Subject: Six-rotor heavy-lift drone

We survey power lines and quarries with crews of two, who work from a van. We need a battery-powered drone with six rotors that lifts 15 kg of instruments. We would take 120 a year.

With 15 kg aboard it should hover for 25 minutes, from full packs to empty, on no more than 4,600 W. Ready to fly without instruments, it should weigh 22.2 kg. The chargers in our vans serve lithium packs of 44.4 V nominal, and crews must be able to change packs in the field by hand.

It may measure 2.9 m over the turning rotors and stand 750 mm high. For the van it must come apart without tools, into pieces no longer than 800 mm. A tired crew must not be able to fly it with something half fitted, or with a rotor where it turns the wrong way.

We fly in dust and rain (IP54), from -10 to 50 °C. It must sense obstacles all round. If all lift is lost, it must come down at 9 m/s or less with its full load. A touchdown at 1 m/s, fully loaded, must bend nothing.

We carry up to three instruments at once, 15 kg in all. Each has a flat T-shaped shoe, made for a slot 44 mm wide and 4 mm high behind a 36 mm mouth, and runs on 24 V. The tallest hangs 240 mm below its mount and must clear the ground.

Our contract makers cast, forge, mould rubber and plastics, print plastics and metal, mill, turn, stamp, weld, cut and fold sheet, work tube, anodise, paint and populate circuit boards. None of them lays up carbon fibre. Motors, cells, radios and sensors can be bought in.

# The design

**What has to be lifted**

The 15 kg is fixed; the aircraft's own mass is not. Without carbon fibre, the shell, blades and tubes must be plastic and aluminium. My estimate is 25.6 kg with packs, 3.4 kg over the target. I size everything for that, 40.6 kg loaded, so each rotor hovers at 40.6 × 9.81 / 6 = 66 N. For gusts and climbs I design for 155 N a rotor, 2.3 times hover.

Hover power falls as rotor diameter grows. I take 850 mm rotors on 884 mm arms that rise 5°. The centres lie 876 mm apart, which leaves about 26 mm between tips, and the span is 2.60 m. Hover then takes an estimated 4,530 W. At 830 mm it would take 4,530 × 850/830 = 4,640 W, 40 W over the limit. At 700 mm the power would rise to 4,530 × 850/700 = 5,500 W and the packs would last 21 minutes. At 930 mm power would drop to about 4,100 W, but the span would be 2.84 m, the loose arm 774 mm, and full-thrust torque 6.4 N m. That nearly uses up both size limits and overloads the motor I want.

That motor is a bought frameless set of 81 x 20 mm, 100 rpm/V, driving directly. Hover needs an estimated 2.52 N m at 2,500 rpm, which is 660 W at the shaft. It gives 2.9 N m continuously. Full thrust asks 2.52 × 155/66 = 5.9 N m, against a 6 N m peak. A gearbox would add parts that wear. Two 6901 bearings carry the 12 mm shaft.

**Arms that come off**

Folding arms are the obvious way into a van. Hinged at the root and hung straight down, they make a package about 840 mm high, so they fail. Arms that pull right out are 694 mm long with the blades folded back over the tube.

Each arm ends in a 36 mm spigot that enters a 7075 socket. At full thrust the joint sees about 95 N m. The closed bore behind the clamp holds the last 34 mm of the spigot and takes that as a couple of 2.8 kN; the hinged jaw takes up the play. An over-centre lever draws the jaw down, and disc springs keep the load in its bolt. A pin under the lever must drop into a hole in the spigot, so the lever cannot close on an arm that is half home. A key leans 20° one way on clockwise arms and the other way on the rest, so an arm fits only sockets of its own hand.

The arm tube is 38 x 1 mm 7075. Where the spigot's tail ends inside it, it bears 155 × 548 / 1,048 = 81 MPa, of about 500.

**A closed body that cannot carry the arms**

Open plates would be simple, but IP54 asks for a closed hull. At 120 a year I rotation-mould it in PA6 with a 3.5 mm wall, in one piece with six stubs. Such a moulding is soft and inexact. If a stub carried its arm, its round end would bear 99.5 N m / 3,814 mm³ = 26 MPa. In moist nylon of about 1 GPa that is a strain of 2.6%, and the rotors would wander.

So six 38 x 2 mm spars run from the sockets into a milled 7075 ring in the middle. In flight a spar bears 155 × 790 / 1,935 = 63 MPa at the ring. The shell's holes are drilled in a jig that locates on the outside of its floor, and adhesive fills a 1 mm gap behind each socket, so no arm's fit depends on the moulding.

Canopy, nose, tail and the small brackets are printed in PA12, because their shapes would each need a tool. Deck and bay plates are laser-cut 6061.

**Packs, instruments and ground**

Two packs of 12 cells and 22 Ah give 2 × 22 × 44.4 = 1,954 Wh. One large pack would weigh over 9 kg in the hand, and its failure would end the flight. Either of two can carry the 102 A hover draw alone, at 4.6 C against a rating of 10 C. They slide in from the rear on 8 mm rails, onto floating blade connectors, and a sprung hook holds each. Their cases are injection-moulded in flame-retardant PC-ABS.

Three milled couplings have the customer's slot, 44 x 4 mm behind a 36 mm mouth, one at the nose and two under the bay. The two under the bay share the 15 kg; the nose one, which sits higher, is for a light instrument. The lower two end 269 mm above the ground.

The legs are 25 x 1.5 mm tubes, splayed 18°, on 16 x 2 mm skids, and ball-lock pins release them. I want the skids to give first. One yields at 500 × 275 / 167 = 823 N a foot. The leg tube then bears about 330 MPa. The two side spars bear 1,650 N × 219 mm / 1,935 = 187 MPa, three times their flight load. Where the ring's seat presses on them the stress is higher, an estimated 195 MPa for every 99 of plain bending, so 187 × 195 / 99 = 368 MPa, of about 500. With a 1.2 mm wall it would be 575 MPa, and in a hard landing they would yield there before the skids do.

**When all lift is lost**

Only a parachute can slow the fall then, and it needs some height to open. I buy an annular one of 2.4 m with a spring ejector and a trigger that has its own cell. Its 3.7 kN opening shock must not pass through plastic. Four 7075 posts rise through the canopy, and two long M4 bolts pin the ejector to them at 3,700 / 8 / 12.6 = 37 MPa in shear. Two beams under the deck lead the pull to the ring's pillars. With the bolts out, the pod lifts off still packed.

The scanner stands behind it on a mast. Its turning head begins at 647 mm, above the pod at 636 and the highest blade tips at 620.

**Blades, controllers and leads**

The 1,440 blades a year justify moulds, in PA6-GF30. Slots core the thick root along the line of pull. Each blade turns on a steel bush between PTFE washers and folds 102° until it meets a post.

Speed controllers in the hull would heat a closed box and send three motor phases through every arm coupling. I put each under its motor, on a finned cover. Then only a 12 AWG pair and a signal cable run through spar, coupling and tube. An O-ring seals the coupling, and a rubber cup shuts the tube's outer end. The packs feed a heavy-copper power board inside the ring through 8 AWG leads. A mainboard on the deck makes 5, 12 and 24 V.

**Building and servicing it**

The shell first gets its inserts, leg sockets and nose, and the bay is built aside. The ring goes down into the shell and is bolted to the bay's roof through the floor. The sockets with their spars are then pushed in from outside, bonded and dowelled. Power board, deck, canopy and parachute follow from above. Legs, arms and packs plug in last. In service, the canopy comes off by three screws once the pod is lifted, and a rubber hatch in the tail bares the USB socket.

**Against the brief**

- Mass: missed, about 25.6 kg against 22.2. That is the price of working without carbon, and stronger blade roots will add to it. Will you accept it? Bought-in carbon tubes and blades alone would not close the gap, since all the present ones weigh only about 3 kg.
- Hover: 1,954 Wh / 4,530 W = 25.9 minutes to empty in air of 15 °C, so time and power are just met while the instruments draw nothing; to be tested. At their full 24 × 7.2 = 173 W it takes 4,703 W and lasts 24.9 minutes: both missed, unless some 600 g come off. On a 50 °C day the thinner air asks 4,530 × √(323/288) = 4,800 W, which leaves 24.4 minutes: both missed. Must the limits hold on such days? If so, over 1 kg must come off, or rotors and motors must grow. Each 100 g that stronger blade roots add costs about 17 W, so the 70 W in hand at 15 °C are enough for 400 g, if the instruments draw nothing. Full thrust takes 5.9 N m of the motor's 6, to be tested. With a fifth in reserve it is only 21 minutes.
- Span 2.60 m of 2.9, height 665 mm of 750, longest loose piece 694 mm of 800: met.
- No tools for arms, legs and packs, and no arm in a socket of the wrong hand: met.
- Nothing half fitted: partly missed. No lever closes on an arm that is half home, but nothing stops a take-off with a lever left open, a pack unlatched or a leg pin out. Levers, pack catches, leg pins and instrument plungers need switches that keep the rotors from starting until all are home, but never stop them in flight. They must also notice a leg or instrument that is only half in, since its pin or plunger can go home without it.
- 44.4 V packs, 24 V at all three mounts, 240 mm below the mount: met, with 29 mm left over the ground before foam and legs give under load. A touchdown at 1 m/s springs the gear by an estimated 20 mm, so the drop test must carry the tallest instrument.
- 15 kg of instruments: provided for where the two lower mounts share it. All of it on one mount, or a heavy instrument at the nose, is to be tested.
- All-round sensing: the scanner looks out over everything else, but its range, and its cover above and below its own level, are to be tested. The aircraft itself hides what lies straight beneath, so a downward range sensor must be added; the model has none yet.
- IP54: to be tested, above all at the tail's meshed vents.
- Heat: I estimate a 75 K rise in the winding at 2.9 N m, so 125 °C on a 50 °C day, of 180. To be tested, as is the cold end: at -10 °C the packs give less than their 22 Ah, and with only 2.1 minutes in hand in the denser air they must be warmed before flight.
- Descent: a drag area of 10 m² gives 8 m/s. That needs a drag coefficient of 2.2; an ordinary canopy at 1.5 would fall at 9.8 m/s and miss. I therefore order an annular canopy with a proven 10 m², which in the thinner air of a 50 °C day still falls at 8.5 m/s. To be drop-tested, as is the height that it needs to open.
- Touchdown at 1 m/s: to be drop-tested, level and tilted. In a level landing on all four feet the skids yield at 1.1 m/s. At the ring's seats the side spars then bear 187 × 195 / 99 = 368 MPa, of about 500. With a 1.2 mm wall they would bear some 520 at 1 m/s already, and bend. In a tilted landing fewer feet take the blow. Whether the skids then yield below 1 m/s must be worked out first, and if so, skids and spars need thicker walls. Each leg's leverage also pulls with several kN on the resin that beds its backing plate under the spar, which the drop test must prove too.

Two more weak spots remain. A fore-and-aft parachute pull twists the deck beams, which needs a pull test. The blades' bores run at an estimated 76 MPa at 3,900 rpm, of about 110 for moist material, so they need a spin test. That margin is 1.4, and propellers are proven at twice their greatest pull. The 110 holds at room temperature and falls with heat, so the roots must be strengthened until the bore bears no more than half of what moist material stands at 50 °C. That is less than 55 MPa, and it adds mass.

**Blades and levers that could still let go**

The switches and the stronger blade roots are not yet in the model that follows. Still to be worked out are the switches' places, seals and leads, and the roots' shape, from what moist material stands at 50 °C. Both hold up its release, because people stand near and under it.

design.py (build123d, millimetres) builds the pieces and their assembly, and ends with product, the parts list, where each made piece names the folder of its shop programs. Its other words: bodies: what moves as one, the first standing still; joins: how the copies of a body hold; joints: a tree, each at 0 in the pose drawn; stops: copies that meet at the end of a range; springs: their two ends; cables: drawn only; order: each copy with the way it comes from, and how far; show: about six seconds of the product at work; bends: pressed aside as the other moves; carries: the load of its use; yearly: how many are made in a year; spec: the ratings, loads, sizes and flows of such a product; drives: what moves each axis; tools: tool points with their payload; balances: it walks, flies, swims or balances. Part 1 of 4:

FILE: design.py
"""Heavy-lift hexacopter with plug-in arms, folding blades, two slide-in batteries and a parachute."""
import math
from functools import cache

from build123d import *


# Layout. An arm's own x runs outward along its tube from the point where the six arms meet.
ARMS, ARM_Z, DIHEDRAL, ROTOR_S = 6, 450, 5, 884
CLEAR = {2.5: 2.9, 3: 3.4, 4: 4.5, 5: 5.5}  # clearance holes
PITCH = {2.5: 0.45, 3: 0.5, 4: 0.7, 5: 0.8}
PILOT = 2.3  # for 2.9 tapping screws
DOWEL_PRESS = 0.02  # holes for pressed dowels are reamed so much under size
DOWEL_D, DOWEL_L, DOWEL_SLIP, GLUE_GAP = 3, 8, 3.05, 0.2  # a dowel clocks and locks each bonded joint
INSERT_HOLE, GROMMET_HOLE, GROMMET_LIP = {3: 4, 4: 5.6}, {3: 5, 4: 6, 6.5: 9.5, 12: 15}, 1.2  # by thread, and by cable

# Shell. The body's pieces are drawn in the aircraft's own frame: heights are above the floor.
HULL_X, HULL_Y, HULL_END_X, HULL_FRONT, HULL_REAR = 129, 102, 66, -196, 194
HULL_BOTTOM, HULL_TOP, HULL_WALL, HULL_CORNER, HULL_EDGE = 425, 503, 3.5, 16, 7
HULL_FLOOR, INSERT_L = HULL_BOTTOM + HULL_WALL, HULL_WALL
HATCH_INSET, DECK_INSET, DECK_REAR, PLATE_T = 34, 21, 153, 1.5
DECK_SCREWS = [(i * x, j * y) for x, y in ((101.5, 70), (64, 148)) for i in (-1, 1) for j in (-1, 1)]
BEAM_Y, BEAM_L, BEAM_W, BEAM_H = 58, 156, 12, 14  # two beams lead the parachute's pull to the centre ring's pillars
STUB_END, STUB_D, STUB_BORE, STUB_DEEP = 259, 46, 40.5, 44
STUB_GAP, STUB_BOND, BED_T = 1, 0.2, 1  # adhesive fills these: behind each socket's shoulder and over the leg backings it takes up the moulding's scatter; the stubs' bores are drilled
# Stub sections: place along the arm, half width, top, bottom, corner radius
SIDE_STUB = [(118, 34, 32, -28, 10), (208, 27, 24.2, -28, 10)]
CORNER_STUB = [(155, 45, 36, -36, 13), (205, 31, 28, -28, 14)]
SIDE_ROUND, CORNER_ROUND = 242, 236  # where the neck has blended into the round end
STUB_TOP = 492.4  # the level top of the side stubs
PILLARS = [(x, y) for y in (-BEAM_Y, BEAM_Y) for x in (-72, 72)]
LEAD_HOLES, DATA_HOLES = [(x, -120) for x in (-23, -9, 9, 23)], [(-34, -108), (34, -108)]  # from the packs
PAYLOAD_HOLES = [(6, -106), (-6, -106)]
WEEP_HOLES, WEEP_D = [(0, -150), (-40, 172), (40, 172)], 2
AERIAL_Y, AERIAL_Z, AERIAL_REACH, AERIAL_L, PORT_Y, PORT_Z = -77, 465, 48, 238, -66, 445
GNSS_X, GNSS_D, GNSS_H, FOOT_SCREWS = 184, 28, 50.5, [(x, y) for x in (-15, 15) for y in (-13, 13)]
GNSS_SCREWS, GNSS_LEAD = [(-9, 0), (9, 0)], (0, -9.5)

# Airframe: six spars run from the arm sockets into a centre ring, so that the shell carries no arm's moment
# The ring's pillars pass through the shell's floor and stand on the bay's roof. That lies against the floor's moulded outside, from which the stubs are bored.
CENTRE_IN, CENTRE_OUT, CENTRE_LOW, CENTRE_HIGH, CENTRE_CORNER = 66, 94, 433, 481, 4.2
SEAT_HALF, SEAT_WALL, SEAT_RIB, LINK_T = 22, 5, 2, 3
PILLAR_D, PILLAR_HOLE, PILLAR_TOP, PILLAR_THREAD, PILLAR_CORE = 11, 11.3, HULL_TOP - BEAM_H, 11, 33
SPAR_START, SPAR_WALL, CENTRE_PIN_S = 64, 2, 70.7

# Canopy. Each facet of its right half is given by three of its corners.
CANOPY_TOP, CANOPY_WALL, CANOPY_BLEND, SEAM, SEAL_T, SEAL_FREE, BEAD_D = 555, 2, 18, 0.4, 2, 3, 9
SHOULDER, EAVE, NOTCH, BROW = (76, -132, 554), (130, -103, 509), (108, -127, 521), (42, -233, 508)
HAUNCH, REAR_EAVE, REAR_NOTCH = (78, 112, 554), (130, 102, 510), (106, 128, 522)
FACETS = [(SHOULDER, NOTCH, BROW), (SHOULDER, EAVE, NOTCH), (HAUNCH, REAR_EAVE, REAR_NOTCH), ((74, 150, 551), REAR_NOTCH, (74, 188, 511))]
NOSE_Y, NOSE_LOW, NOSE_BLEND, TAIL_Y, TAIL_LOW = -235, 453, 4, 201, 476
EDGE = [(41, NOSE_Y), (70, -197), (75, -188), (109, -127), (130.5, -103), (130.5, 102), (107, 128), (74, 186), (66, TAIL_Y)]  # in plan
BEAD = [(77.5, -188, 505), (111, -128.5, 516), (133, -104, 504.5), (133, 103, 505), (109, 129.5, 516.5), (76.5, 186, 507)]
NOSE_SEAM, TONGUE_Y, TONGUE_R, TAIL_SEAM = -180, -217, 6, 157
LEDGE_T, LEDGES = 2, [(-190, NOSE_SEAM + 4), (TAIL_SEAM - 3.5, TAIL_SEAM + 5)]  # the rim bridges both seams, and the seal lies under them
CANOPY_SCREWS, CANOPY_SUNK_SCREW, CANOPY_POST = [(-44, 138), (44, 138)], (0, -BEAM_Y), 40  # the sunk one lies under the parachute pod
WELL_X, WELL_FRONT, WELL_Z = 66, -96, 549  # the sunk deck under parachute and mast
CAMERA_Z, CAMERA_SEAT, CAMERA_EARS, LAMP_Z, HATCH_Z, HATCH_SEAT = 479, -216, 14, 485, 513, 194
HATCH_TAB, SERVICE_DEEP = 8, 10
SWITCH = (0, 168)  # the arming switch, under the tail
NOSE_SCREWS, NOSE_SEAT, TAIL_SCREWS = [(-25, -208), (25, -208)], 461, [(-40, LAMP_Z), (40, LAMP_Z)]

# Parachute pod, 198 x 140 x 86. Right halves of its outlines; the rim's and the ridge's lie on a raked plane.
CHUTE_FOOT = [(31, -89), (51, -73), (57, 70), (43, 86)]
CHUTE_RIM = [(32, -101), (58, -79), (70, 76), (51, 97)]
CHUTE_RIDGE = [(20, -25, 28), (31, -25, 25), (17, 57, 37), (28, 57, 34)]
CHUTE_RIM_Z, CHUTE_RAKE, CHUTE_WALL, LID_BAND, LID_BLEND = 595, 4.5, 1.8, 8, 4
# The pod is one closed unit. Its ejector stands on four posts that rise through the canopy, and two long bolts from behind pin it to them
ANCHOR_X, ANCHOR_L, ANCHOR_FOOT, ANCHOR_NECK, ANCHOR_TOP, ANCHOR_THREAD = 38, 56, 15, 12, 10, 11
ANCHORS, ANCHOR_BOLT, ANCHOR_BOLT_THREAD, ANCHOR_EYE = [(x, y) for y in (-BEAM_Y, BEAM_Y) for x in (-ANCHOR_X, ANCHOR_X)], (4, 140), 11, 16
CHUTE_FLOOR, EJECTOR_H, EJECTOR_X, TRIGGER_Y, EJECTOR_SCREWS = WELL_Z + CHUTE_WALL, 10, 26, -76, [(x, y) for x in (-16, 16) for y in (-35, 35)]
EJECTOR_BOSS_D, EJECTOR_BOSS_H = 9, 1.5  # on the box's floor, over its countersinks
ANCHOR_BOLT_Y, ANCHOR_BOLT_Z, CHUTE_SOCKET_D, CHUTE_PLUG_D = BEAM_Y + ANCHOR_EYE / 2, CHUTE_FLOOR + EJECTOR_H / 2, 8, 12

# Mast and scanner
MAST_X, MAST_T, MAST_H, MAST_BAR, LIDAR_Y, MAST_PLATE_T, MAST_PAD = 22, 5, 75, 5, 141, 2, 4
MAST_FEET, MAST_HEADS, LIDAR_SCREWS = (-27, 6), (-18, 22), [(x, y) for x in (-12, 12) for y in (-26, 26)]

# Electronics
DECK_TOP = HULL_TOP + PLATE_T
POWER_ACROSS, POWER_T, POWER_Z, POWER_HOLES = 108, 2.4, HULL_FLOOR + 18, [(x, y) for x in (-45, 45) for y in (-26, 26)]
BATTERY_LUGS, AUX_PLUGS = [(x, 6) for x in (-23, -8, 8, 23)], [(0, 53), (0, 44)]
# Screw terminals by thread: diameter, height, hole in the board; their ring lugs: thickness, length, barrel
TERMINALS, LUGS = {3: (7, 8, 3.5), 5: (11, 8, 6.4)}, {3: (0.8, 13, 5.5), 5: (1.5, 22, 7.5)}
MAIN_SIZE, MAIN_Z, BOARD_T, MAIN_HOLES = (140, 100), DECK_TOP + 8, 1.6, [(x, y) for x in (-65, 65) for y in (-45, 45)]
CONVERTER, CONVERTER_PAD = (41.3, -17.5), (26, 30)  # the 24 V stage's transistor, and the gap pad under it that leads the stage's heat into the deck
# The mainboard's plugs: what each serves, and its place
MAIN_PLUGS = {"supply A": (0, 42), "supply B": (24, 12), "arm 1": (62, 0), "arm 2": (62, 24), "arm 3": (-62, 24), "arm 4": (-62, 0), "arm 5": (-62, -24), "arm 6": (62, -24),
              "controller A": (-24, 44), "controller B": (-24, 36), "lidar": (20, 43), "switch A": (31, 43), "switch B": (41, 43), "tail lamp": (51, 43), "parachute": (-50, 43),
              "radio": (-8, -43), "receiver": (8, -43), "camera": (23, -43), "nose payload": (-23, -43), "left payload": (38, -43), "right payload": (-38, -43),
              "left port": (53, -43), "right port": (-53, -43), "left pack": (63.5, -33.5), "right pack": (-63.5, -33.5), "network": (50, 12)}
MODULES = {"Radio": ((0, -100), (70, 46, 16)), "Receiver": ((0, -144), (56, 34, 12)), "Flight controller": ((0, 112), (62, 46, 18)), "Network switch": ((54, 106), (34, 34, 9))}
DAMPER_H = 8
DECK_WINDOWS = [(0, 74, 110, 16), (0, -70.5, 110, 9), (85, 0, 16, 80), (-85, 0, 16, 80), (-14, 0, 76, 70), (58, -106, 30, 44), (-58, -106, 30, 44), (-56, 108, 34, 40),
                (0, -100, 48, 30), (0, -144, 34, 18), (0, 112, 38, 34)]

# Battery bay
BAY_X, BAY_FRONT, BAY_REAR, BAY_TONGUE, BAY_BOTTOM, RAIL, FRAME_T = 146, -100, 40, 58, 319, 8, 2.5
BAY_TOP = HULL_BOTTOM - FRAME_T
RAIL_X, RAIL_Z = BAY_X - PLATE_T - RAIL / 2, (BAY_BOTTOM + FRAME_T + RAIL / 2, BAY_TOP - RAIL / 2)
RAIL_SIDE_HOLES, RAIL_TOP_HOLES, DIVIDER_HOLES = (-85, 8, 33), (-75, 22), (-84, 0, 30)
HOOD_X, HOOD_FRONT, HOOD_LOW, HOOD_SCREW_X = 132, -133, 389, 110
HOOD_WINDOW, HOOD_SEAL_T, HOOD_SEAL_FREE, DUCT_X, DUCT_DEEP, DUCT_WALL = 40, 1.3, 2, 10, 8, 1.2
DIVIDER_X, LEAD_CLIPS = 2, [(6, -40), (-6, -40)]
BATTERY_W, BATTERY_H, BATTERY_X, BATTERY_FRONT, CASE_L, CASE_WALL, CASE_SEAM, DRAFT = 141.5, 84, (DIVIDER_X + BAY_X - PLATE_T) / 2, -98, 220, 1.7, 19, 1
CASE_BEVEL, OVERTRAVEL = 3, 1  # the nose leads into the rails, and the hook drops in before the pack is home
BATTERY_Z = BAY_BOTTOM + FRAME_T + RAIL + BATTERY_H / 2
PLUG_UP, PLUG_SCREWS, GAUGE_UP = CASE_SEAM + 7.5, 25, CASE_SEAM + 5
FLOAT, SHOULDER_D, SHOULDER_L, PLUG_LEAD_IN = 1, 4, PLATE_T + 0.1, 1.5  # each socket floats on two rubber bushes
CELLS, CELLS_Y, CASE_SCREWS = (120, 182, 76), 19, [(x, y) for x in (-56, 56) for y in (12.5, 207.5)]
CELL_PLATE_T, CELL_PAD, CELL_PAD_IN, SHEET_CORNER = 0.5, (144, 72, 9), 2, 2  # a plate and a foam pad each side hold the stack, and let it swell by 8 per cent
TONGUE_T, TONGUE_H, TONGUE_BOND, CASE_VENT, CASE_VENT_D = 0.8, 2, 0.1, (0, 210), 3  # the lid laps over the tray's tongue, and is bonded all round
CATCH_X, CATCH_Y, CATCH_Z, CATCH_HOOK, CATCH_TAIL, CATCH_SPRING = 155, 31, 400, 42, 31, 21
HOOK_DEEP, HOOK_RAKE = 2.7, 17  # the raked face lies square to the line to the pivot, so a pull on the pack cannot open the catch
CATCH_BASE, SPRING_L, HANDLE_W, HANDLE_Z, HANDLE_OUT = 3, CATCH_X - BAY_X, 136, (12, 33.5), 36

# Payload couplings
COUPLING, COUPLING_H, COUPLING_SCREWS = 60, 15, [(x, y) for x in (-26, 26) for y in (-24, 24)]
SLOT_MOUTH, SLOT_W, SLOT_DEEP, SLOT_H, SLOT_END, CONTACTS, PLUNGER_Y, SLOT_FLARE = 36, 44, 9, 4, -24, (24, 10), 8, 2
BAY_COUPLINGS, BAY_DROP, NOSE_COUPLING, NOSE_DROP = [(-80, 22), (80, 22)], 35, (0, -199), 10
NOSE_PLATE_Z, NOSE_PLATE_T, NOSE_POSTS = 415, 2, [(-48, -165), (48, -165)]
BRACKET_SCREWS, BRACKET_FEET, NOSE_LEAD = [(-14, 440), (14, 440)], [(-15, -207), (15, -207)], (0, -178)
BRACKET_GRIP = 4

# Legs. A leg's own z runs up along it, from where it meets the stub.
LEG_S, LEG_SPLAY, LEG_D, LEG_WALL, SKID_D, SKID_L, SLEEVE_D, SLEEVE_L = 174, 18, 25, 1.5, 16, 500, 28, 96
LEG_SCREWS = [(x, y) for x in (-18, 26) for y in (-12, 12)]
SKID_WALL, BACKING_H, BACKING_THREAD, BACKING_PINS, BACKING_PIN_L, BACKING_PIN_OUT = 2, 11, 7.5, [(-19, 0), (25, 0)], 6, 2.5
LEG_FLANGE, LEG_SOCKET_D, LEG_SOCKET_L, LEG_SEAT, LEG_LEAD_IN, LEG_PIN_Z, LEG_PIN_D = 11, 32, 42, 6, 0.6, -30, 5
FERRULE_D, FERRULE_L, FERRULE_WEB, TEE_D, TEE_L, TEE_H, TEE_SEAT = 28, 24, 3, 20, 70, 42, 16
LEG_DOWEL_IN = 10  # from each end of the leg tube

# Arm coupling. Its pieces have their origin under the lever.
COLLAR_S, COLLAR_D, COLLAR_W, SPLIT, SPIGOT_D, SPIGOT_BORE = 280, 46, 24, 0.8, 36, 31
SOCKET_BACK, SOCKET_SEAT, RECEPTACLE_D, SPIGOT_TIP, SPIGOT_RIM, SPIGOT_TAIL = -62, -49, 26, -46, 16, 56
SOCKET_TAIL, SPAR_STOP, SOCKET_PIN_X, SOCKET_LEAD_IN = -83, -51, -58, 1.5
GROOVE_D, GROOVE_W, O_RING_X, SOCKET_TAIL_BORE, TAIL_BORE, PLUG_PIN_X, TAIL_PIN_X = 33.5, 2.1, -27, 30, 33, -32, 24
PLUG_FACE, PLUG_L = SPIGOT_TIP + 9, 18  # the spigot shrouds the pins, whose tips lie 1 inside it
WEB, WEB_BORE = (-7, 4), 20  # the spigot's thick part, which takes key and safety pin
KEY_X, KEY_TURN, KEY_D, KEY_IN, KEY_FLARE = -3, 20, 4, 5, 3  # the key leans to one side on clockwise arms and to the other on the rest
SAFETY_D, SAFETY_L, SAFETY_TIP, SAFETY_SEAT, SAFETY_FLOOR = 3, 16, 12.8, 4, 12.4
WAIST_Z, WAIST_R, WAIST_DEEP, WIRE_D, WIRE_L, WIRE_Y, WIRE_Z, WIRE_HELD = 21, 1, 0.45, 0.8, 14, -1.5, 20.5, 2.7  # the lever's catch: 6 N at 1130 MPa
DISC_STACK = 2.5  # six disc springs, drawn down from 2.8 to this by the nut, keep 630 N in the eye bolt
HINGE_Y, KNUCKLE_R, KNUCKLE_W, BOLT_Y, LUG_H, LUG_Y = -27.5, 4, 10, 27.5, 6, 32.5
LEVER_W, CAM_R, CAM_THROW, CAM_PAST, SADDLE_T, FORK_W, LEVER_OPEN = 12, 5.4, 0.6, 10, 1.8, 5.3, 150.5
SADDLE_W, SADDLE_H, TROUGH_R = 9, 2.3, 7
LEVER_Z = LUG_H + SADDLE_T + CAM_R + CAM_THROW * math.cos(math.radians(CAM_PAST))
TUBE_D, TUBE_WALL = 38, 1
TUBE_BORE, SPAR_BORE, BUNG_IN = TUBE_D - 2 * TUBE_WALL, TUBE_D - 2 * SPAR_WALL, 130  # beyond the bung the leads lie in a loose turn

# Motor pod. Its pieces have their origin where the rotor's axis crosses the tube's.
POD_D, POD_BOTTOM, POD_TOP, NECK_END, NECK_W, CLAMP_D, TUBE_STOP, CRADLE_END = 88, -11, 14, -98, 25, 44, -50, -47.5
CLAMP_SCREWS, CLAMP_LUG, CLAMP_LUG_END, CLAMP_GAP, CLAMP_FLANGE, CAP_END = [(x, y) for x in (-92, -83) for y in (-26, 26)], 30, -77, 0.5, 6, -53.5
RIVET_X, CAP_WINDOW, CAP_WINDOW_PITCH = -77, (10, 16), 19
CLAMP_FLUTES, CLAMP_FLUTE_D = [(-87.5, y) for y in (-30.5, 30.5)], 5  # they part each lug into two bosses
POD_ROOF, MOTOR_SEAT, POD_ROOM_D, POD_RECESS_D, MOTOR_PILOT = 5.5, 8, 81, 83, 30
LEAD_D, LEAD_L, LEAD_Z, PHASE_HOLES = 16, 11, -1.5, [(27, -13), (30, 0), (27, 13)]  # the leads run straight out of their lugs until the cover is 7 down, and off its pins
END_SEAL_L, END_SEAL_WALL, END_SEAL_NOSE, END_SEAL_BORE, END_SEAL_SQUEEZE = 7, 2, 4, 13.5, 0.3
DRAINS, DRAIN_D, DRAIN_L = [(TUBE_STOP, y, 8.8) for y in (-18.5, 18.5)], 2, 15  # from the motor's recess
MOTOR_SCREWS, COVER_SCREWS = (4, 42, 45), (4, 77, 45)  # count, circle, first angle
COVER_THREAD, STATOR_KEY, KEYWAY_L, SHAFT_THREAD, SHAFT_HOLLOW = 8, 4, 8, 11, (7, 19)
COVER_D, COVER_T, FIN_H, FIN_SLOT, FIN_PITCH, PAD_T = 84, 3.5, 2, 4.2, 6, 2  # the gap pad is squeezed from 2.5 to PAD_T
ESC_D, ESC_NOTCH, ESC_HOLES, ESC_INPUTS = 78, 6, [(x, y) for x in (-16, 16) for y in (-26, 26)], [(-24, -5), (-24, 5), (-16, 0)]
COVER_WEEP, COVER_WEEP_D = (-33, 20), 1.5  # on the low side of the controller's room
LAMP_X, LAMP_LEAD, LAMP_SCREWS = -37, (-31, 0), [(-37, -9), (-37, 9)]
BULLET_D, BULLET_SOCKET_H, BULLET_IN = 4, 9, 7
CARRIER_R, CARRIER_T, CARRIER_HALF, CARRIER_Z = 30.5, 3, 32, MOTOR_SEAT + GROMMET_LIP  # of the phase pins
# Motor: 81 x 20 stator, 36 slots, 42 magnets, 100 rpm/V
STATOR_D, STACK, SLOTS, POLES, STACK_Z, TOWER_D, TOWER_TOP = 81, 20, 36, 42, 16.5, 32, 35
BEARING_D, BEARING_W, BEARING_PRESS, SHAFT_D, UPPER_BEARING, WAVE_T, SHAFT_HEAD = 24, 6, 0.015, 12, 28, 0.6, 15
CIRCLIP_T, CIRCLIP_GROOVE, CIRCLIP_EDGE = 1.2, (25.2, 1.3), 1.8  # DIN 472 for a 24 bore
RING_BORE, RING_BOTTOM, RING_TOP, RING_CHAMFER, BELL_TOP, BELL_SKIN, BELL_LIP, BELL_BOSS = 85, 14.6, 40, 0.7, 43, 2, 37, 34

# Propeller
HUB_SCREWS, HUB_T, HUB_SEAT, HUB_POST, HUB_TOP_T, BAR_T, BAR_W = (4, 26, 45), 4.5, 51, (28, 34, 8), 5, 3, 12
HUB_PILOT, HUB_BEVEL, BUSH_BORE = 2.3, 2, 5.1
PIVOT_R, ROOT_R, ROOT_T, BLADE_EDGE, BUSH_D, BUSH_SUNK, SHIM_T = 50, 14, 8, 0.8, 8, 2, 1
BLADE_Z, HUB_TOP = HUB_SEAT + SHIM_T + ROOT_T / 2, HUB_SEAT + 2 * SHIM_T + ROOT_T
CORE_W, CORE_CROWN, CORE_R, CORE_LEE, CORE_END = 1.6, -0.2, 9, (6.2, 3), 38  # the slots that core the blade's root
CAMBER = 0.04  # of the chord, from the third section outward
# Blade sections: radius, leading edge, trailing edge, pitch angle, thickness
BLADE = [(64, 14, -14, 0, 8), (91, 14, -16, 12, 4.4), (118, 20, -23, 17, 4.4), (145, 27.5, -32, 15, 4.4), (172, 30, -36, 13.3, 4.4), (199, 30.5, -36.5, 11.6, 4.4), (227, 29.5, -34.5, 10.3, 4.3),
         (255, 27.5, -31.3, 9.2, 4.1), (283, 25, -27.7, 8.4, 3.8), (312, 22.3, -24.1, 7.7, 3.4), (340, 19.4, -20.6, 7, 3), (368, 16.5, -17.2, 6.3, 2.6), (397, 13.5, -13.8, 5.6, 2.2), (425, 10.5, -10.5, 5, 1.8)]
X, Y, Z = Vector(1, 0, 0), Vector(0, 1, 0), Vector(0, 0, 1)


def arm_frame(k):
    return Pos(0, 0, ARM_Z) * Rot(0, 0, 360 / ARMS * k) * Rot(0, -DIHEDRAL, 0)


def facing(point, way, x_dir=None):
    """A place whose z points along way."""
    return Plane(point, z_dir=way, x_dir=x_dir).location if x_dir else Plane(point, z_dir=way).location


def spot(frame, point):
    return (frame * Pos(point)).position


def aim(frame, way):
    return spot(frame, way) - frame.position


def ring_of(count, diameter, start=0):
    return [(diameter / 2 * math.cos(a := math.radians(start + 360 * k / count)), diameter / 2 * math.sin(a)) for k in range(count)]


def both_sides(half):
    """A closed outline from its right half."""
    return [*half, *[(-x, y) for x, y in reversed(half)]]


def outline(points, inset=0, radius=0):
    with BuildSketch() as sketch:
        Polygon(*(points if sum(a[0] * b[1] - a[1] * b[0] for a, b in zip(points, points[1:] + points[:1])) > 0 else points[::-1]), align=None)
        if inset:
            offset(amount=-inset, kind=Kind.INTERSECTION)
        if radius:
            fillet(sketch.vertices(), radius)
    return sketch.sketch


def prism(sketch, z0, z1, plane=Plane.XY):
    with BuildPart() as part:
        with BuildSketch(plane.offset(z0)):
            add(sketch)
        extrude(amount=z1 - z0)
    return part.part


def prism_y(sketch, y0, y1):
    """A sketch in x and z, run from y0 to y1."""
    return prism(sketch, -max(y0, y1), -min(y0, y1), Plane.XZ)


def rod(start, way, d, length):
    return Solid.make_cylinder(d / 2, length, Plane(start, z_dir=way))


def block(x0, x1, y0, y1, z0, z1):
    return Solid.make_box(abs(x1 - x0), abs(y1 - y0), abs(z1 - z0), Plane((min(x0, x1), min(y0, y1), min(z0, z1))))


def turned(profile, axis=Axis.Z):
    """A body of revolution about z or x, from (diameter, place along the axis) corners."""
    section = outline([(d / 2, at) if axis == Axis.Z else (at, d / 2) for d, at in profile])
    with BuildPart() as part:
        with BuildSketch(Plane.XZ):
            add(section)
        revolve(axis=axis)
    return part.part


def cut(*tools):
    add(list(tools), mode=Mode.SUBTRACT)


def holes(points, way, d, depth):
    cut(*[rod(p, way, d, depth) for p in points])


def tapped(points, way, d, depth):
    """Blind threads, with the core hole three pitches deeper."""
    holes(points, way, d, depth)
    holes(points, way, d - PITCH[d], depth + 3 * PITCH[d])


def at_z(points, z):
    return [(x, y, z) for x, y in points]


def at_y(points, y):
    return [(x, y, z) for x, z in points]


def rounded(x0, x1, y0, y1, r):
    return outline([(x0, y0), (x1, y0), (x1, y1), (x0, y1)], radius=r)


def blend(sketch, r, where):
    """Rounds those corners of a sketch that where(x, y) picks."""
    fillet([v for v in sketch.vertices() if where(v.X, v.Y)], r)


# ---------------------------------------------------------------- shell and canopy
HULL_PLAN = both_sides([(HULL_END_X, HULL_FRONT), (HULL_X, -HULL_Y), (HULL_X, HULL_Y), (HULL_END_X, HULL_REAR)])


def hull_plan(inset=0):
    return outline(HULL_PLAN, inset, max(HULL_CORNER - inset, 8))


def stub_section(s, half, top, bottom, r):
    """Start, middle and end of eight edges: a rounded rectangle, or a circle where r is the half width."""
    if r == half:
        at = lambda a: Vector(s, r * math.cos(math.radians(a)), r * math.sin(math.radians(a)))
        ends = [-22, 22, 68, 112, 158, 202, 248, 292, 338]
        return [(at(a), at((a + b) / 2), at(b)) for a, b in zip(ends, ends[1:])]
    edges, corners = [], [(half - r, bottom + r), (half - r, top - r), (r - half, top - r), (r - half, bottom + r)]
    plumb = lambda y, z: Vector(s + z * math.tan(math.radians(DIHEDRAL)), y, z)  # so that the flanks leave the mould
    at = lambda c, a: plumb(c[0] + r * math.cos(math.radians(a)), c[1] + r * math.sin(math.radians(a)))
    for k in range(4):
        c, n, a = corners[k], corners[(k + 1) % 4], 90 * k
        edges += [(at(c, a), (at(c, a) + at(n, a)) / 2, at(n, a)), (at(n, a), at(n, a + 45), at(n, a + 90))]
    return edges


def stub_loft(*sections):
    edge = lambda a, middle, b: Edge.make_line(a, b) if middle == (a + b) / 2 else Edge.make_three_point_arc(a, middle, b)
    return Solid.make_loft([Wire([edge(*points) for points in section]) for section in sections], ruled=len(sections) == 2)


def neck_section(root, square, circle, t):
    """A section at t along the neck, whose lines leave the stub's taper and reach its round end without a crease."""
    def point(before, start, end):
        lead = (end.X - start.X) / 3
        return Edge.make_bezier(start, start + (start - before) * (lead / (start.X - before.X)), end - X * lead, end) @ t
    return [tuple(map(point, *edges)) for edges in zip(root, square, circle)]


@cache
def shell_skin(inset=0):
    """The shell as it leaves its mould, or with inset the room inside."""
    with BuildPart() as skin:
        add(prism(hull_plan(inset), HULL_BOTTOM + inset, HULL_TOP - inset))
        fillet(skin.edges().filter_by(Axis.Z, reverse=True), HULL_EDGE - inset)
        for k in range(ARMS):
            rows, round_from = (CORNER_STUB, CORNER_ROUND) if k % 3 else (SIDE_STUB, SIDE_ROUND)
            r = STUB_D / 2 - inset
            root, square = (stub_section(s, half - inset, top - inset, bottom + inset, corner - inset) for s, half, top, bottom, corner in rows)
            circle, end = (stub_section(s, r, r, -r, r) for s in (round_from, STUB_END - inset))
            neck = [neck_section(root, square, circle, t) for t in (1 / 3, 2 / 3)]
            for sections in ((root, square), (square, *neck, circle), (circle, end)):
                add(stub_loft(*sections).moved(arm_frame(k)))
    return skin.part


def facet_planes(inset):
    for a, b, c in FACETS:
        for side in (1, -1):
            p, q, r = (Vector(side * v[0], v[1], v[2]) for v in (a, b, c))
            normal = (q - p).cross(r - p).normalized()
            normal *= math.copysign(1, normal.Z)
            yield Plane(p - normal * inset, z_dir=normal)


@cache
def roof_core():
    """The canopy's facets, sunk by the radius that blends them."""
    with BuildSketch() as side:
        with BuildLine():
            bonnet = ThreePointArc((-262, 489), (-185, 535), (-132, CANOPY_TOP))
            Polyline(bonnet @ 1, (148, CANOPY_TOP), (230, 514), (230, 420), (-262, 420), bonnet @ 0)
        make_face()
        offset(amount=-CANOPY_BLEND, kind=Kind.INTERSECTION)
    with BuildSketch() as front:
        with BuildLine():
            flank = ThreePointArc((165, 485), (106, 528.5), (66, 568))
            Polyline((0, 420), (165, 420), flank @ 0)
            Line(flank @ 1, (0, 568))
            mirror(about=Plane.YZ)
        make_face()
        offset(amount=-CANOPY_BLEND, kind=Kind.INTERSECTION)
    with BuildPart() as part:
        add(prism(side.sketch, -200, 200, Plane.YZ))
        add(prism(front.sketch, -300, 300, Plane.XZ), mode=Mode.INTERSECT)
        for plane in facet_planes(CANOPY_BLEND):
            split(bisect_by=plane, keep=Keep.BOTTOM)
    return part.part


@cache
def roof(inset=0):
    """All that lies under the canopy's skin, run on beyond its edge."""
    with BuildPart() as part:
        add(roof_core())
        offset(amount=CANOPY_BLEND - inset, kind=Kind.ARC)
    return part.part


def shell_holes():
    """Every hole of the shell: where it enters, its way, diameter and depth."""
    floor = [(PILLARS, PILLAR_HOLE), (POWER_HOLES + [(0, y) for y in DIVIDER_HOLES], CLEAR[3]), (NOSE_POSTS, INSERT_HOLE[3]), (LEAD_HOLES, GROMMET_HOLE[6.5]),
             (PAYLOAD_HOLES + [NOSE_LEAD], GROMMET_HOLE[4]), (DATA_HOLES, GROMMET_HOLE[3]), ([SWITCH], 8.2), (WEEP_HOLES, WEEP_D)]
    found = [(Vector(x, y, HULL_BOTTOM), Z, d, 6) for points, d in floor for x, y in points]
    found += [(Vector(x, HULL_FRONT, z), Y, INSERT_HOLE[3], 6) for x, z in BRACKET_SCREWS] + [(Vector(0, HULL_FRONT, CAMERA_Z), Y, GROMMET_HOLE[3], 6)]
    found += [(Vector(x, y, HULL_TOP), -Z, INSERT_HOLE[4], 6) for x, y in DECK_SCREWS]
    found += [(Vector(x, HULL_REAR, z), -Y, INSERT_HOLE[3], 6) for x, z in TAIL_SCREWS] + [(Vector(0, HULL_REAR, LAMP_Z), -Y, 4.5, 6)]
    for k in range(ARMS):
        arm = Plane(arm_frame(k))
        found.append((arm.from_local_coords((STUB_END, 0, 0)), -arm.x_dir, STUB_BORE, STUB_DEEP))
        if k % 3 == 0:
            side = 1 if k == 0 else -1
            found += [(arm.from_local_coords((LEG_S + x, y, SIDE_STUB[0][3])), arm.z_dir, d, 6) for points, d in ((LEG_SCREWS, CLEAR[4]), (BACKING_PINS, DOWEL_D + 0.1)) for x, y in points]
            found += [(Vector(side * GNSS_X + x, y, STUB_TOP), -Z, d, 6) for x, y, d in [(*GNSS_LEAD, GROMMET_HOLE[3]), *[(x, y, INSERT_HOLE[3]) for x, y in FOOT_SCREWS]]]
            found += [(Vector(side * HULL_X, y, z), -X * side, d, 6) for y, z, d in ((AERIAL_Y, AERIAL_Z, 8.2), (PORT_Y, PORT_Z, 10.2))]
    return found


def make_shell():
    with BuildPart() as room:  # the wall runs evenly round the roots of the stubs
        add(shell_skin(HULL_WALL))
        fillet([e for e in room.edges().filter_by(GeomType.BSPLINE) if math.dist((abs(e.center().X), abs(e.center().Y)), (70, 183)) < 4], 3.7)
        fillet([e for e in room.edges() if abs(abs(e.center().X) - HULL_X + HULL_WALL) < 0.01 and abs(e.center().Y) < 1 and abs(e.center().Z - STUB_TOP + HULL_WALL) < 1], HULL_WALL)
    with BuildPart() as part:
        add(shell_skin())
        cut(room.part)
        cut(prism(hull_plan(HATCH_INSET), HULL_TOP - 6, HULL_TOP + 1))
        cut(*[rod(at - way, way, d, depth + 1) for at, way, d, depth in shell_holes()])
        point = turned([(0, -0.3 * STUB_BORE), (STUB_BORE, 0), (0, 0)], Axis.X)  # of the drill
        cut(*[point.moved(arm_frame(k) * Pos(STUB_END - STUB_DEEP, 0, 0)) for k in range(ARMS)])
    return part.part


def round_the_arms(points):
    """Points about the first arm, repeated for all six."""
    return [tuple(Vector(p).rotate(Axis.Z, 360 / ARMS * k))[:2] for k in range(ARMS) for p in points]


@cache
def centre_plan():
    """Six seats, each two walls between two ribs, joined into a ring by six links."""
    link = CENTRE_OUT - LINK_T / math.cos(math.pi / ARMS)
    with BuildSketch() as room:
        add(outline(round_the_arms([(link, -SEAT_HALF), (CENTRE_IN, -SEAT_HALF), (CENTRE_IN, SEAT_HALF), (link, SEAT_HALF)])))
        with Locations(*PILLARS):
            Circle(PILLAR_D / 2, mode=Mode.SUBTRACT)
        offset(amount=-CENTRE_CORNER)
        offset(amount=CENTRE_CORNER)
    with BuildSketch() as sketch:
        add(outline(round_the_arms([(CENTRE_OUT, -SEAT_HALF), (CENTRE_OUT, SEAT_HALF)])))
        with Locations(*PILLARS):
            Circle(PILLAR_D / 2)
        blend(sketch, CENTRE_CORNER, lambda x, y: any(abs(math.dist((x, y), p) - PILLAR_D / 2) < 0.01 and abs(y - p[1]) > 0.01 for p in PILLARS))
        add(room.sketch, mode=Mode.SUBTRACT)
        with PolarLocations((CENTRE_IN + CENTRE_OUT) / 2, ARMS):
            RectangleRounded(CENTRE_OUT - CENTRE_IN - 2 * SEAT_WALL, 2 * (SEAT_HALF - SEAT_RIB), CENTRE_CORNER, mode=Mode.SUBTRACT)
    return sketch.sketch


def centre_dowels():
    """Where each spar's dowel enters, and its way."""
    return [(spot(arm_frame(k), (CENTRE_PIN_S, 0, TUBE_D / 2 + 7)), aim(arm_frame(k), -Z)) for k in range(ARMS)]


@cache
def centre_blank():
    with BuildPart() as part:
        add(prism(centre_plan(), CENTRE_LOW, CENTRE_HIGH))
        add([rod(p, Z, PILLAR_D, PILLAR_TOP - HULL_BOTTOM) for p in at_z(PILLARS, HULL_BOTTOM)])
    return part.part


def make_centre_ring():
    with BuildPart() as part:
        add(centre_blank())
        cut(*[rod((CENTRE_IN - 3, 0, 0), X, TUBE_D + GLUE_GAP, CENTRE_OUT - CENTRE_IN + 6).moved(arm_frame(k)) for k in range(ARMS)])
        cut(*[rod(at, way, DOWEL_D - DOWEL_PRESS, 10) for at, way in centre_dowels()])
        for d, end, way in ((4, HULL_BOTTOM, Z), (5, PILLAR_TOP, -Z)):  # the core holes meet, for the screws that hold it to be milled
            holes(at_z(PILLARS, end), way, d, PILLAR_THREAD)
            holes(at_z(PILLARS, end), way, d - PITCH[d], PILLAR_CORE)
    return part.part


SPAR_END = COLLAR_S + SPAR_STOP
SPAR_PINS = [(CENTRE_PIN_S, 1), (COLLAR_S + SOCKET_PIN_X, -1)]  # place along the arm; above or below


def make_spar():  # in its arm's frame
    with BuildPart() as part:
        with BuildSketch(Plane.YZ.offset(SPAR_START)):
            Circle(TUBE_D / 2)
            Circle(SPAR_BORE / 2, mode=Mode.SUBTRACT)
        extrude(amount=SPAR_END - SPAR_START)
        cut(*[rod((s, 0, 0), Z * side, DOWEL_SLIP, TUBE_D) for s, side in SPAR_PINS])
    return part.part


def edge_plan(inset=0):
    return outline(both_sides(EDGE), inset, 6 - inset)


@cache
def canopy_walls(inset=0):
    """The upright faces of nose and tail, and between them the line of the canopy's edge."""
    chin = Vector(0, -1, -0.2).normalized()
    with BuildPart() as part:
        add(prism(edge_plan(inset), 440, 570))
        split(bisect_by=Plane(Vector(0, NOSE_Y, 502) - chin * inset, z_dir=chin), keep=Keep.BOTTOM)
    return part.part


def well(grow=0):
    plan = outline(both_sides([(WELL_X - 22, WELL_FRONT), (WELL_X, WELL_FRONT + 20), (WELL_X, 110), (WELL_X - 14, 190)]), 3 - grow, 8 + grow)
    with BuildPart() as part:
        with BuildSketch(Plane.XY.offset(WELL_Z - grow)):
            add(plan)
        extrude(amount=14, taper=-25)
    return part.part


@cache
def canopy_body():
    with BuildPart() as part:
        add(canopy_walls())
        add(roof(), mode=Mode.INTERSECT)
        cut(well())
    return part.part


@cache
def canopy_room(inset=CANOPY_WALL):
    with BuildPart() as part:
        add(roof(inset))
        cut(well(inset))
    return part.part


def lid_zone(grow=0):
    with BuildSketch() as sketch:
        add(outline(both_sides([(39, TONGUE_Y), (53, NOSE_SEAM), (140, NOSE_SEAM), (140, TAIL_SEAM)]), -grow))
        blend(sketch, TONGUE_R + grow, lambda x, y: y < TONGUE_Y + 1)
        blend(sketch, TONGUE_R - grow, lambda x, y: abs(x) < 60 and abs(y + grow - NOSE_SEAM) < 0.01)
    return prism(sketch.sketch, 480, 570)


def make_canopy():
    with BuildPart() as part:
        add(canopy_body())
        add(lid_zone(), mode=Mode.INTERSECT)
        cut(canopy_room())
        add([rod(p, Z, 12, 3) for p in at_z([*CANOPY_SCREWS, CANOPY_SUNK_SCREW], DECK_TOP + CANOPY_POST)])
        add(prism(rounded(-30, 30, LIDAR_Y - 35, LIDAR_Y + 12, 5), WELL_Z - MAST_PAD, WELL_Z - 1))  # under the mast
        holes(at_z(ANCHORS, WELL_Z), -Z, GROMMET_HOLE[ANCHOR_NECK], 6)
        with Locations((*CANOPY_SUNK_SCREW, WELL_Z)):
            CounterSinkHole(CLEAR[3] / 2, 3.4, 6, 90)
        holes(at_z(CANOPY_SCREWS, WELL_Z), -Z, CLEAR[3], 6)
        holes([(x, LIDAR_Y + y, WELL_Z) for x in (-MAST_X, MAST_X) for y in MAST_FEET], -Z, CLEAR[2.5], 6)
        holes([(0, LIDAR_Y, WELL_Z)], -Z, GROMMET_HOLE[3], 6)
        holes([(0, BEAM_Y, WELL_Z)], -Z, CHUTE_SOCKET_D + 0.2, 6)
    return part.part


NOSE_SILL = Plane((0, HULL_FRONT, NOSE_LOW), z_dir=Vector(0, -0.25, -1).normalized())


def make_nose():
    with BuildPart() as room:
        add(canopy_walls(4))
        add(canopy_room(), mode=Mode.INTERSECT)
        split(bisect_by=NOSE_SILL.offset(-CANOPY_WALL), keep=Keep.BOTTOM)
        cut(*[rod(p, -Z, 9, 12) for p in at_z(NOSE_SCREWS, NOSE_SEAT)])  # bosses
        cut(block(-19, 19, NOSE_Y, CAMERA_SEAT, CAMERA_Z - 10, CAMERA_Z + 10))
    with BuildPart() as behind:  # from the rim on, only the roof runs back
        add(block(-140, 140, EDGE[2][1] - 0.5, 0, 440, 570))
        add(canopy_room(), mode=Mode.INTERSECT)
    with BuildPart() as part:
        blend_end = EDGE[2][1] - 1  # the roof is blended into the face and cheeks as far as the rim
        add(canopy_body() & block(-140, 140, NOSE_Y - 5, blend_end, 440, 570))
        fillet([e for e in part.edges() if min(v.Z for v in e.vertices()) > HULL_TOP and max(v.Z for v in e.vertices()) <= BROW[2] and e.center().Y < blend_end - 0.01], NOSE_BLEND)
        add(canopy_body() & block(-140, 140, blend_end, NOSE_SEAM - SEAM, 440, 570))
        split(bisect_by=NOSE_SILL, keep=Keep.BOTTOM)
        cut(lid_zone(SEAM) & block(-140, 140, -240, 0, 509, 570))
        cut(room.part)
        cut(behind.part)
        cut(prism(hull_plan(), 440, HULL_TOP + 0.5))
        cut(shell_skin())
        add(prism_y(outline(both_sides([(17, CAMERA_Z - 15), (8, CAMERA_Z + 10)]), radius=4), NOSE_Y + 1.5, NOSE_Y + 10))
        holes([(0, NOSE_Y, CAMERA_Z)], Y, 14.4, 20)
        holes([(0, NOSE_Y, CAMERA_Z)], Y, 17.2, 2.5)
        holes([(x, CAMERA_SEAT, CAMERA_Z) for x in (-CAMERA_EARS, CAMERA_EARS)], -Y, PILOT, 9)
        holes(at_z(NOSE_SCREWS, NOSE_SEAT), -Z, CLEAR[3], 12)
        holes([(0, HULL_FRONT - 2.5, NOSE_LOW)], Z, WEEP_D, 5)
        cut(prism_y(rounded(-29, 29, 493, 499, 2), NOSE_Y - 1, NOSE_Y + 2.6))
        for side in (1, -1):  # the sunk cheeks, each with its raised triangle
            a, b = (Vector(side * x, y, 0) for x, y in EDGE[:2])
            along = (b - a).normalized()
            cheek = Plane(a, x_dir=along, z_dir=along.cross(Z))
            with BuildSketch() as panel:
                add(outline([(13, 467), (41, 460), (35, 497), (7, 499)], radius=3))
                add(outline([(19, 473), (30, 493), (11, 494)], radius=1.5), mode=Mode.SUBTRACT)
            cut(prism(panel.sketch, -2, 2, cheek))
            cut(prism(rounded(16, 24, 487, 489.4, 1), -1, 1, cheek))
    return part.part


def hatch_outline(inset=0):
    return outline(both_sides([(17, HATCH_Z - 7.5), (23, HATCH_Z + 8.5)]), inset, 3 - inset)

def make_tail():
    with BuildPart() as room:
        add(canopy_walls(3.5))
        add(canopy_room(), mode=Mode.INTERSECT)
        cut(block(-140, 140, HULL_REAR - 10, TAIL_Y, 440, LAMP_Z + 5))
        cut(prism_y(hatch_outline(-1.5), HATCH_SEAT - 2, TAIL_Y))
    with BuildPart() as ahead:
        add(block(-140, 140, 0, EDGE[-2][1] + 0.5, 440, 570))
        add(canopy_room(), mode=Mode.INTERSECT)
    with BuildPart() as part:
        add(canopy_body())
        add(block(-140, 140, TAIL_SEAM + SEAM, TAIL_Y + 5, TAIL_LOW, 570), mode=Mode.INTERSECT)
        cut(room.part)
        cut(ahead.part)
        cut(prism(hull_plan(), 440, HULL_TOP + 0.5))
        cut(shell_skin())
        cut(prism_y(hatch_outline(), HATCH_SEAT, TAIL_Y + 1))
        cut(prism_y(service_window(), HATCH_SEAT - 3, HATCH_SEAT))
        cut(prism_y(rounded(-48.2, 48.2, LAMP_Z - 3.4, LAMP_Z + 3.4, 3), TAIL_Y - 2.5, TAIL_Y + 1))
        holes(at_y(TAIL_SCREWS, TAIL_Y), -Y, 6.2, 5)
        holes(at_y(TAIL_SCREWS, TAIL_Y), -Y, CLEAR[3], 8)
        holes([(0, TAIL_Y, LAMP_Z)], -Y, 4.5, 8)  # the lamp's leads
        for side in (1, -1):  # vents
            cut(prism_y(outline([(side * 25, 493), (side * 55, 493), (side * 53, 519), (side * 32, 519)], radius=4), TAIL_Y - 1.8, TAIL_Y + 1))
            cut(*[block(side * 34, side * 50, TAIL_Y - 4, TAIL_Y, z, z + 2) for z in range(497, 515, 4)])
    return part.part


def rim_plan(inset):
    return outline(both_sides(EDGE[2:-1]), inset, 7)


def make_rim():
    """The shell's raised edge, on which the canopy seals; a piece of its own"""
    with BuildPart() as beads:
        with BuildLine() as path:
            FilletPolyline(*BEAD, radius=10)
        with BuildSketch(Plane(path.line @ 0, z_dir=path.line % 0)):
            Circle(BEAD_D / 2)
        sweep()
        cut(prism(edge_plan(-SEAM), 480, 540))
        mirror(about=Plane.YZ)
    with BuildPart() as ledges:
        add([block(-140, 140, y0, y1, HULL_TOP + 3, 560) for y0, y1 in LEDGES])
        cut(canopy_room(CANOPY_WALL + SEAL_T + LEDGE_T))
    with BuildPart() as room:
        add(prism(rim_plan(4), HULL_TOP + 2, 555))
        add(prism(rim_plan(11), 490, HULL_TOP + 2))
        cut(ledges.part)
    with BuildPart() as part:
        add(prism(outline(both_sides([(x + 1.5, y) for x, y in EDGE[2:-1]])), HULL_TOP - 3, 554))
        cut(room.part)
        add(canopy_room(CANOPY_WALL + SEAL_T), mode=Mode.INTERSECT)
        add(beads.part)
        add(block(-150, 150, EDGE[2][1], EDGE[-2][1], 490, 555), mode=Mode.INTERSECT)
        cut(shell_skin())
        cut(prism_y(rounded(-52, 52, HULL_TOP + 3, 527, 4), 170, 200))  # air to the vents
    return part.part


def make_canopy_seal():  # at its free thickness, centred in the gap that squeezes it
    with BuildSketch() as bare:
        add(rim_plan(3.8))
        for y0, y1 in LEDGES:
            add(outline(both_sides([(140, y0 + 0.5), (140, y1 - 0.5)])), mode=Mode.SUBTRACT)
    with BuildPart() as part:
        add(prism(rim_plan(0.8), HULL_TOP, 556))
        cut(prism(bare.sketch, 490, 560))
        add(canopy_room(CANOPY_WALL + (SEAL_T - SEAL_FREE) / 2), mode=Mode.INTERSECT)
        cut(canopy_room(CANOPY_WALL + (SEAL_T + SEAL_FREE) / 2))
    return part.part


HATCH_RIB = TAIL_Y - 4


def hatch_plug(*steps):
    """Through (inset, y) steps."""
    return Solid.make_loft([(Plane.XZ.offset(-y) * hatch_outline(inset)).wire() for inset, y in steps], ruled=True)


def hatch_hollow():
    return hatch_plug((2, HATCH_SEAT - 1), (2.3, TAIL_Y - 2))


def make_hatch():
    """A rubber cap, whose rib is squeezed 0.4 in the tail's recess."""
    with BuildPart() as part:
        add(hatch_plug((0.5, HATCH_SEAT), (-0.4, HATCH_RIB), (0.2, TAIL_Y)))
        cut(hatch_hollow())
        add(block(-5, 5, TAIL_Y - 0.5, TAIL_Y + HATCH_TAB, HATCH_Z - 7, HATCH_Z - 5))  # finger tab
    return part.part


def service_window(inset=0):
    return rounded(inset - 12, 12 - inset, HATCH_Z - 3 + inset, HATCH_Z + 6 - inset, 2)


def make_service_socket():
    with BuildPart() as part:
        add(prism_y(service_window(0.1), HATCH_SEAT - SERVICE_DEEP, HATCH_SEAT))
        add(prism_y(rounded(-14, 14, HATCH_Z - 2.9, HATCH_Z + 5.9, 2), HATCH_SEAT, HATCH_SEAT + 1))
        cut(prism_y(rounded(-4.2, 4.2, HATCH_Z + 0.2, HATCH_Z + 2.8, 1.2), HATCH_SEAT - 5.5, HATCH_SEAT + 1))  # USB-C
    return part.part


def make_vent_mesh():
    return prism_y(rounded(-10, 10, -11, 11, 2), -0.3, 0)


# ---------------------------------------------------------------- parachute and mast
CHUTE_PLANE = Plane(Pos(0, 0, CHUTE_RIM_Z) * Rot(CHUTE_RAKE, 0, 0))


def chute_corners(half, inset, z, plane=Plane.XY):
    return [plane.from_local_coords((v.X, v.Y, z)) for v in outline(both_sides(half), inset).vertices()]


def chute_barbs(grow):
    """Four beads that hold the lid until the ejector throws it off"""
    (x0, y0), (x1, y1) = CHUTE_RIM[1:3]
    way = Vector(x1 - x0, y1 - y0, 0).normalized()
    starts = [Vector(x0 - CHUTE_WALL - 0.8, y0, 3.5) + way * (s - grow) for s in (40, 100)]
    return [rod((side * p.X, p.Y, p.Z), (side * way.X, way.Y, 0), 3 + 2 * grow, 14 + 2 * grow).moved(CHUTE_PLANE.location) for p in starts for side in (1, -1)]


def make_parachute_box():
    rim = both_sides(CHUTE_RIM)
    with BuildPart() as room:
        ConvexPolyhedron(chute_corners(CHUTE_FOOT, CHUTE_WALL, CHUTE_FLOOR) + chute_corners(CHUTE_RIM, CHUTE_WALL + 1.6, -2, CHUTE_PLANE))
        cut(*[block(x - 5, x + 5, ANCHOR_BOLT_Y + 2, 100, WELL_Z, CHUTE_FLOOR + EJECTOR_H - 0.1) for x in (-ANCHOR_X, ANCHOR_X)])  # tunnels to the anchor bolts
    with BuildPart() as part:
        ConvexPolyhedron(chute_corners(CHUTE_FOOT, 0, WELL_Z) + chute_corners(CHUTE_RIM, 0.8, 0, CHUTE_PLANE))
        fillet([e for e in part.edges() if abs((e % 0.5).Z) > 0.3], 6)
        cut(room.part)
        add(prism(outline(rim, CHUTE_WALL + 0.2, LID_BLEND - CHUTE_WALL - 0.2), -1, 6, CHUTE_PLANE))
        cut(prism(outline(rim, CHUTE_WALL + 1.9), -3, 7, CHUTE_PLANE))
        add(chute_barbs(0))
        holes(at_z(ANCHORS, WELL_Z), Z, GROMMET_HOLE[ANCHOR_NECK] + 3, CHUTE_WALL)  # round the grommets
        holes([(x, ANCHOR_BOLT_Y, ANCHOR_BOLT_Z) for x in (-ANCHOR_X, ANCHOR_X)], Y, 7.5, 30)
        holes([(0, BEAM_Y, WELL_Z)], Z, CHUTE_PLUG_D + 0.2, CHUTE_WALL)
        add([rod(p, Z, EJECTOR_BOSS_D, EJECTOR_BOSS_H) for p in at_z(EJECTOR_SCREWS, CHUTE_FLOOR)])
        with Locations(*[facing(p, -Z) for p in at_z(EJECTOR_SCREWS, WELL_Z)]):
            CounterSinkHole(CLEAR[3] / 2, 3.4, CHUTE_WALL + EJECTOR_BOSS_H, 90)
    return part.part


def lid_skin(inset=0):
    """The lid's facets with their blends, run on below its rim."""
    ridge = [CHUTE_PLANE.from_local_coords((side * (x - LID_BLEND / 3), y, z - LID_BLEND)) for x, y, z in CHUTE_RIDGE for side in (1, -1)]
    with BuildPart() as part:
        ConvexPolyhedron([p for z in (-LID_BLEND, LID_BAND - LID_BLEND / 2) for p in chute_corners(CHUTE_RIM, LID_BLEND, z, CHUTE_PLANE)] + ridge)
        offset(amount=LID_BLEND - inset, kind=Kind.ARC)
    return part.part


def make_parachute_lid():
    with BuildPart() as part:
        add(lid_skin())
        cut(lid_skin(CHUTE_WALL))
        split(bisect_by=CHUTE_PLANE, keep=Keep.TOP)
        cut(*chute_barbs(0.1))
    return part.part


def ejector_nuts():
    """Where the anchor bolts' threads begin, ahead of the front posts."""
    return [(x, -BEAM_Y - ANCHOR_TOP / 2, EJECTOR_H / 2) for x in (-ANCHOR_X, ANCHOR_X)]


def make_ejector():  # the lines are tied to its four eyes
    with BuildPart() as part:
        add(prism(rounded(-45, 45, -65, 65, 6), 0, 1.5))
        add(prism(rounded(-EJECTOR_X, EJECTOR_X, -50, 50, 10), 1.5, EJECTOR_H))
        add([rod(p, Z, ANCHOR_EYE, EJECTOR_H) for p in at_z(ANCHORS, 0)])
        add([block(x - 4, x + 4, y - ANCHOR_BOLT_THREAD + 1, y, 0, EJECTOR_H) for x, y, z in ejector_nuts()])
        add([block(x - 4, x + 4, BEAM_Y, ANCHOR_BOLT_Y, 0, EJECTOR_H) for x in (-ANCHOR_X, ANCHOR_X)])
        holes(at_z(ANCHORS, 0), Z, ANCHOR_TOP + 0.2, EJECTOR_H)
        holes([(x, -BEAM_Y, z) for x, y, z in ejector_nuts()], Y, ANCHOR_BOLT[0] + 0.2, ANCHOR_BOLT[1])
        holes([(x, -BEAM_Y, z) for x, y, z in ejector_nuts()], -Y, ANCHOR_BOLT[0], 20)
        holes(at_z(EJECTOR_SCREWS, 0), Z, EJECTOR_BOSS_D + 0.5, EJECTOR_BOSS_H)
        holes(at_z(EJECTOR_SCREWS, 0), Z, 3, 8)
        holes([(0, BEAM_Y, 0)], Z, CHUTE_PLUG_D + 3, 2)
    return part.part


def make_parachute_socket():  # it stands up from the canopy's underside
    return turned([(0, -1.5), (12, -1.5), (12, 0), (CHUTE_SOCKET_D, 0), (CHUTE_SOCKET_D, 8), (CHUTE_SOCKET_D - 2, 9), (0, 9)])


def make_parachute_plug():  # it meets the socket as the pod goes down its posts
    bore = CHUTE_SOCKET_D + 0.1
    return turned([(bore + 1.6, 0.2), (CHUTE_PLUG_D, 0.2), (CHUTE_PLUG_D, 11), (0, 11), (0, 7.5), (bore, 7.5), (bore, 1)])


def make_parachute_trigger():
    return prism(rounded(-22, 22, -8, 8, 2), 0, 9)


def make_parachute():  # packed to fill the pod
    free = CHUTE_WALL + 3
    ridge = [CHUTE_PLANE.from_local_coords((side * (x - 1), y, z - free)) for x, y, z in CHUTE_RIDGE for side in (1, -1)]
    with BuildPart() as part:
        ConvexPolyhedron(chute_corners(CHUTE_FOOT, CHUTE_WALL, CHUTE_FLOOR + EJECTOR_H) + [p for z in (-3, LID_BAND - 2) for p in chute_corners(CHUTE_RIM, free, z, CHUTE_PLANE)] + ridge)
    return part.part


def anchor_profile():
    """The ejector stands on its shoulder."""
    seat = CHUTE_FLOOR - DECK_TOP
    return [(0, 0), (ANCHOR_FOOT, 0), (ANCHOR_FOOT, 3), (ANCHOR_NECK, 24), (ANCHOR_NECK, seat - 0.3), (ANCHOR_NECK - 0.6, seat), (ANCHOR_TOP, seat), (ANCHOR_TOP, ANCHOR_L - 0.8), (ANCHOR_TOP - 1.6, ANCHOR_L), (0, ANCHOR_L)]


def make_anchor_post():  # it takes the parachute's sideways pull in bending
    with BuildPart() as part:
        add(turned(anchor_profile()))
        tapped([(0, 0, 0)], Z, 5, ANCHOR_THREAD)
        holes([(0, -ANCHOR_TOP, ANCHOR_BOLT_Z - DECK_TOP)], Y, ANCHOR_BOLT[0] + 0.2, 2 * ANCHOR_TOP)
    return part.part


def mast_sketch():
    """A side frame in y and z, about the scanner's axis."""
    with BuildSketch() as sketch:
        add(rounded(-43, 11, 0, MAST_BAR, 1))
        add(rounded(-23, 27, MAST_H - MAST_BAR, MAST_H, 1))
        for foot, head in ((-38, -10), (-15, 13), (-17, -11)):
            add(outline([(foot - 2, 1), (foot + 2, 1), (head + 2, MAST_H - 1), (head - 2, MAST_H - 1)]))
    return sketch.sketch


def make_mast_frame():
    with BuildPart() as part:
        add(prism(mast_sketch(), -MAST_T / 2, MAST_T / 2, Plane.YZ))
        holes([(0, MAST_FEET[0], 0)], Z, 2.5, MAST_BAR)
        holes([(0, MAST_FEET[1], 0)], Z, CLEAR[2.5], MAST_BAR)
        holes([(0, y, MAST_H) for y in MAST_HEADS], -Z, 2.5, MAST_BAR)
    return part.part


def plate(shape, thickness, round_holes=(), windows=()):
    """A flat piece on z = 0; round_holes: (places, diameter)."""
    with BuildPart() as part:
        with BuildSketch():
            add(shape)
            for window in windows:
                add(window, mode=Mode.SUBTRACT)
            for places, d in round_holes:
                with Locations(*places):
                    Circle(d / 2, mode=Mode.SUBTRACT)
        extrude(amount=thickness)
    return part.part


MAST_SCREWS = [(x, y) for x in (-MAST_X, MAST_X) for y in MAST_HEADS]


def make_mast_plate():
    return plate(rounded(-33, 33, -33, 33, 18), MAST_PLATE_T, [(MAST_SCREWS + LIDAR_SCREWS, CLEAR[2.5]), ([(0, 0)], 8)])


def make_lidar():
    with BuildPart() as part:
        add(prism(rounded(-37, 37, -37, 37, 25), 0, 19))
        chamfer(part.faces().sort_by(Axis.Z)[0].edges(), 1.5)
        for turn in (0, 90):  # the rim is stepped down between its corners
            cut(block(-14, 14, -38, 38, 15, 19).rotate(Axis.Z, turn))
        add(turned([(0, 15), (67, 15), (67, 21), (70, 21), (70, 37.5), (67, 39), (4, 39), (4, 38.5), (0, 38.5)]))
        holes(at_z(LIDAR_SCREWS, 0), Z, 2.5, 6)
        holes(at_z(MAST_SCREWS, 0), Z, 6, 2)
    return part.part


def make_antenna_foot():
    with BuildPart() as part:
        add(prism(rounded(-19.5, 19.5, -17, 17, 4), 0, 3))
        add(turned([(GNSS_D + 0.4, 3), (GNSS_D + 4, 3), (GNSS_D + 3.4, 13), (GNSS_D + 0.4, 13)]))
        for side in (1, -1):
            for y in (-5, 5):
                add(prism_y(outline([(side * 15, 3), (side * 19.5, 3), (side * 15, 12)]), y - 0.8, y + 0.8))
        holes(at_z(FOOT_SCREWS, 0), Z, CLEAR[3], 4)
        holes([(*GNSS_LEAD, 0)], Z, 8, 3)
        with Locations(*[facing(p, -Z) for p in at_z(GNSS_SCREWS, 0)]):
            CounterSinkHole(CLEAR[3] / 2, 3.4, 4, 90)
    return part.part


def make_gnss_antenna():
    with BuildPart() as part:
        add(turned([(0, 0), (GNSS_D, 0), (GNSS_D, GNSS_H - 1), (GNSS_D - 2, GNSS_H), (0, GNSS_H)]))
        holes(at_z(GNSS_SCREWS, 0), Z, 3, 7)
    return part.part
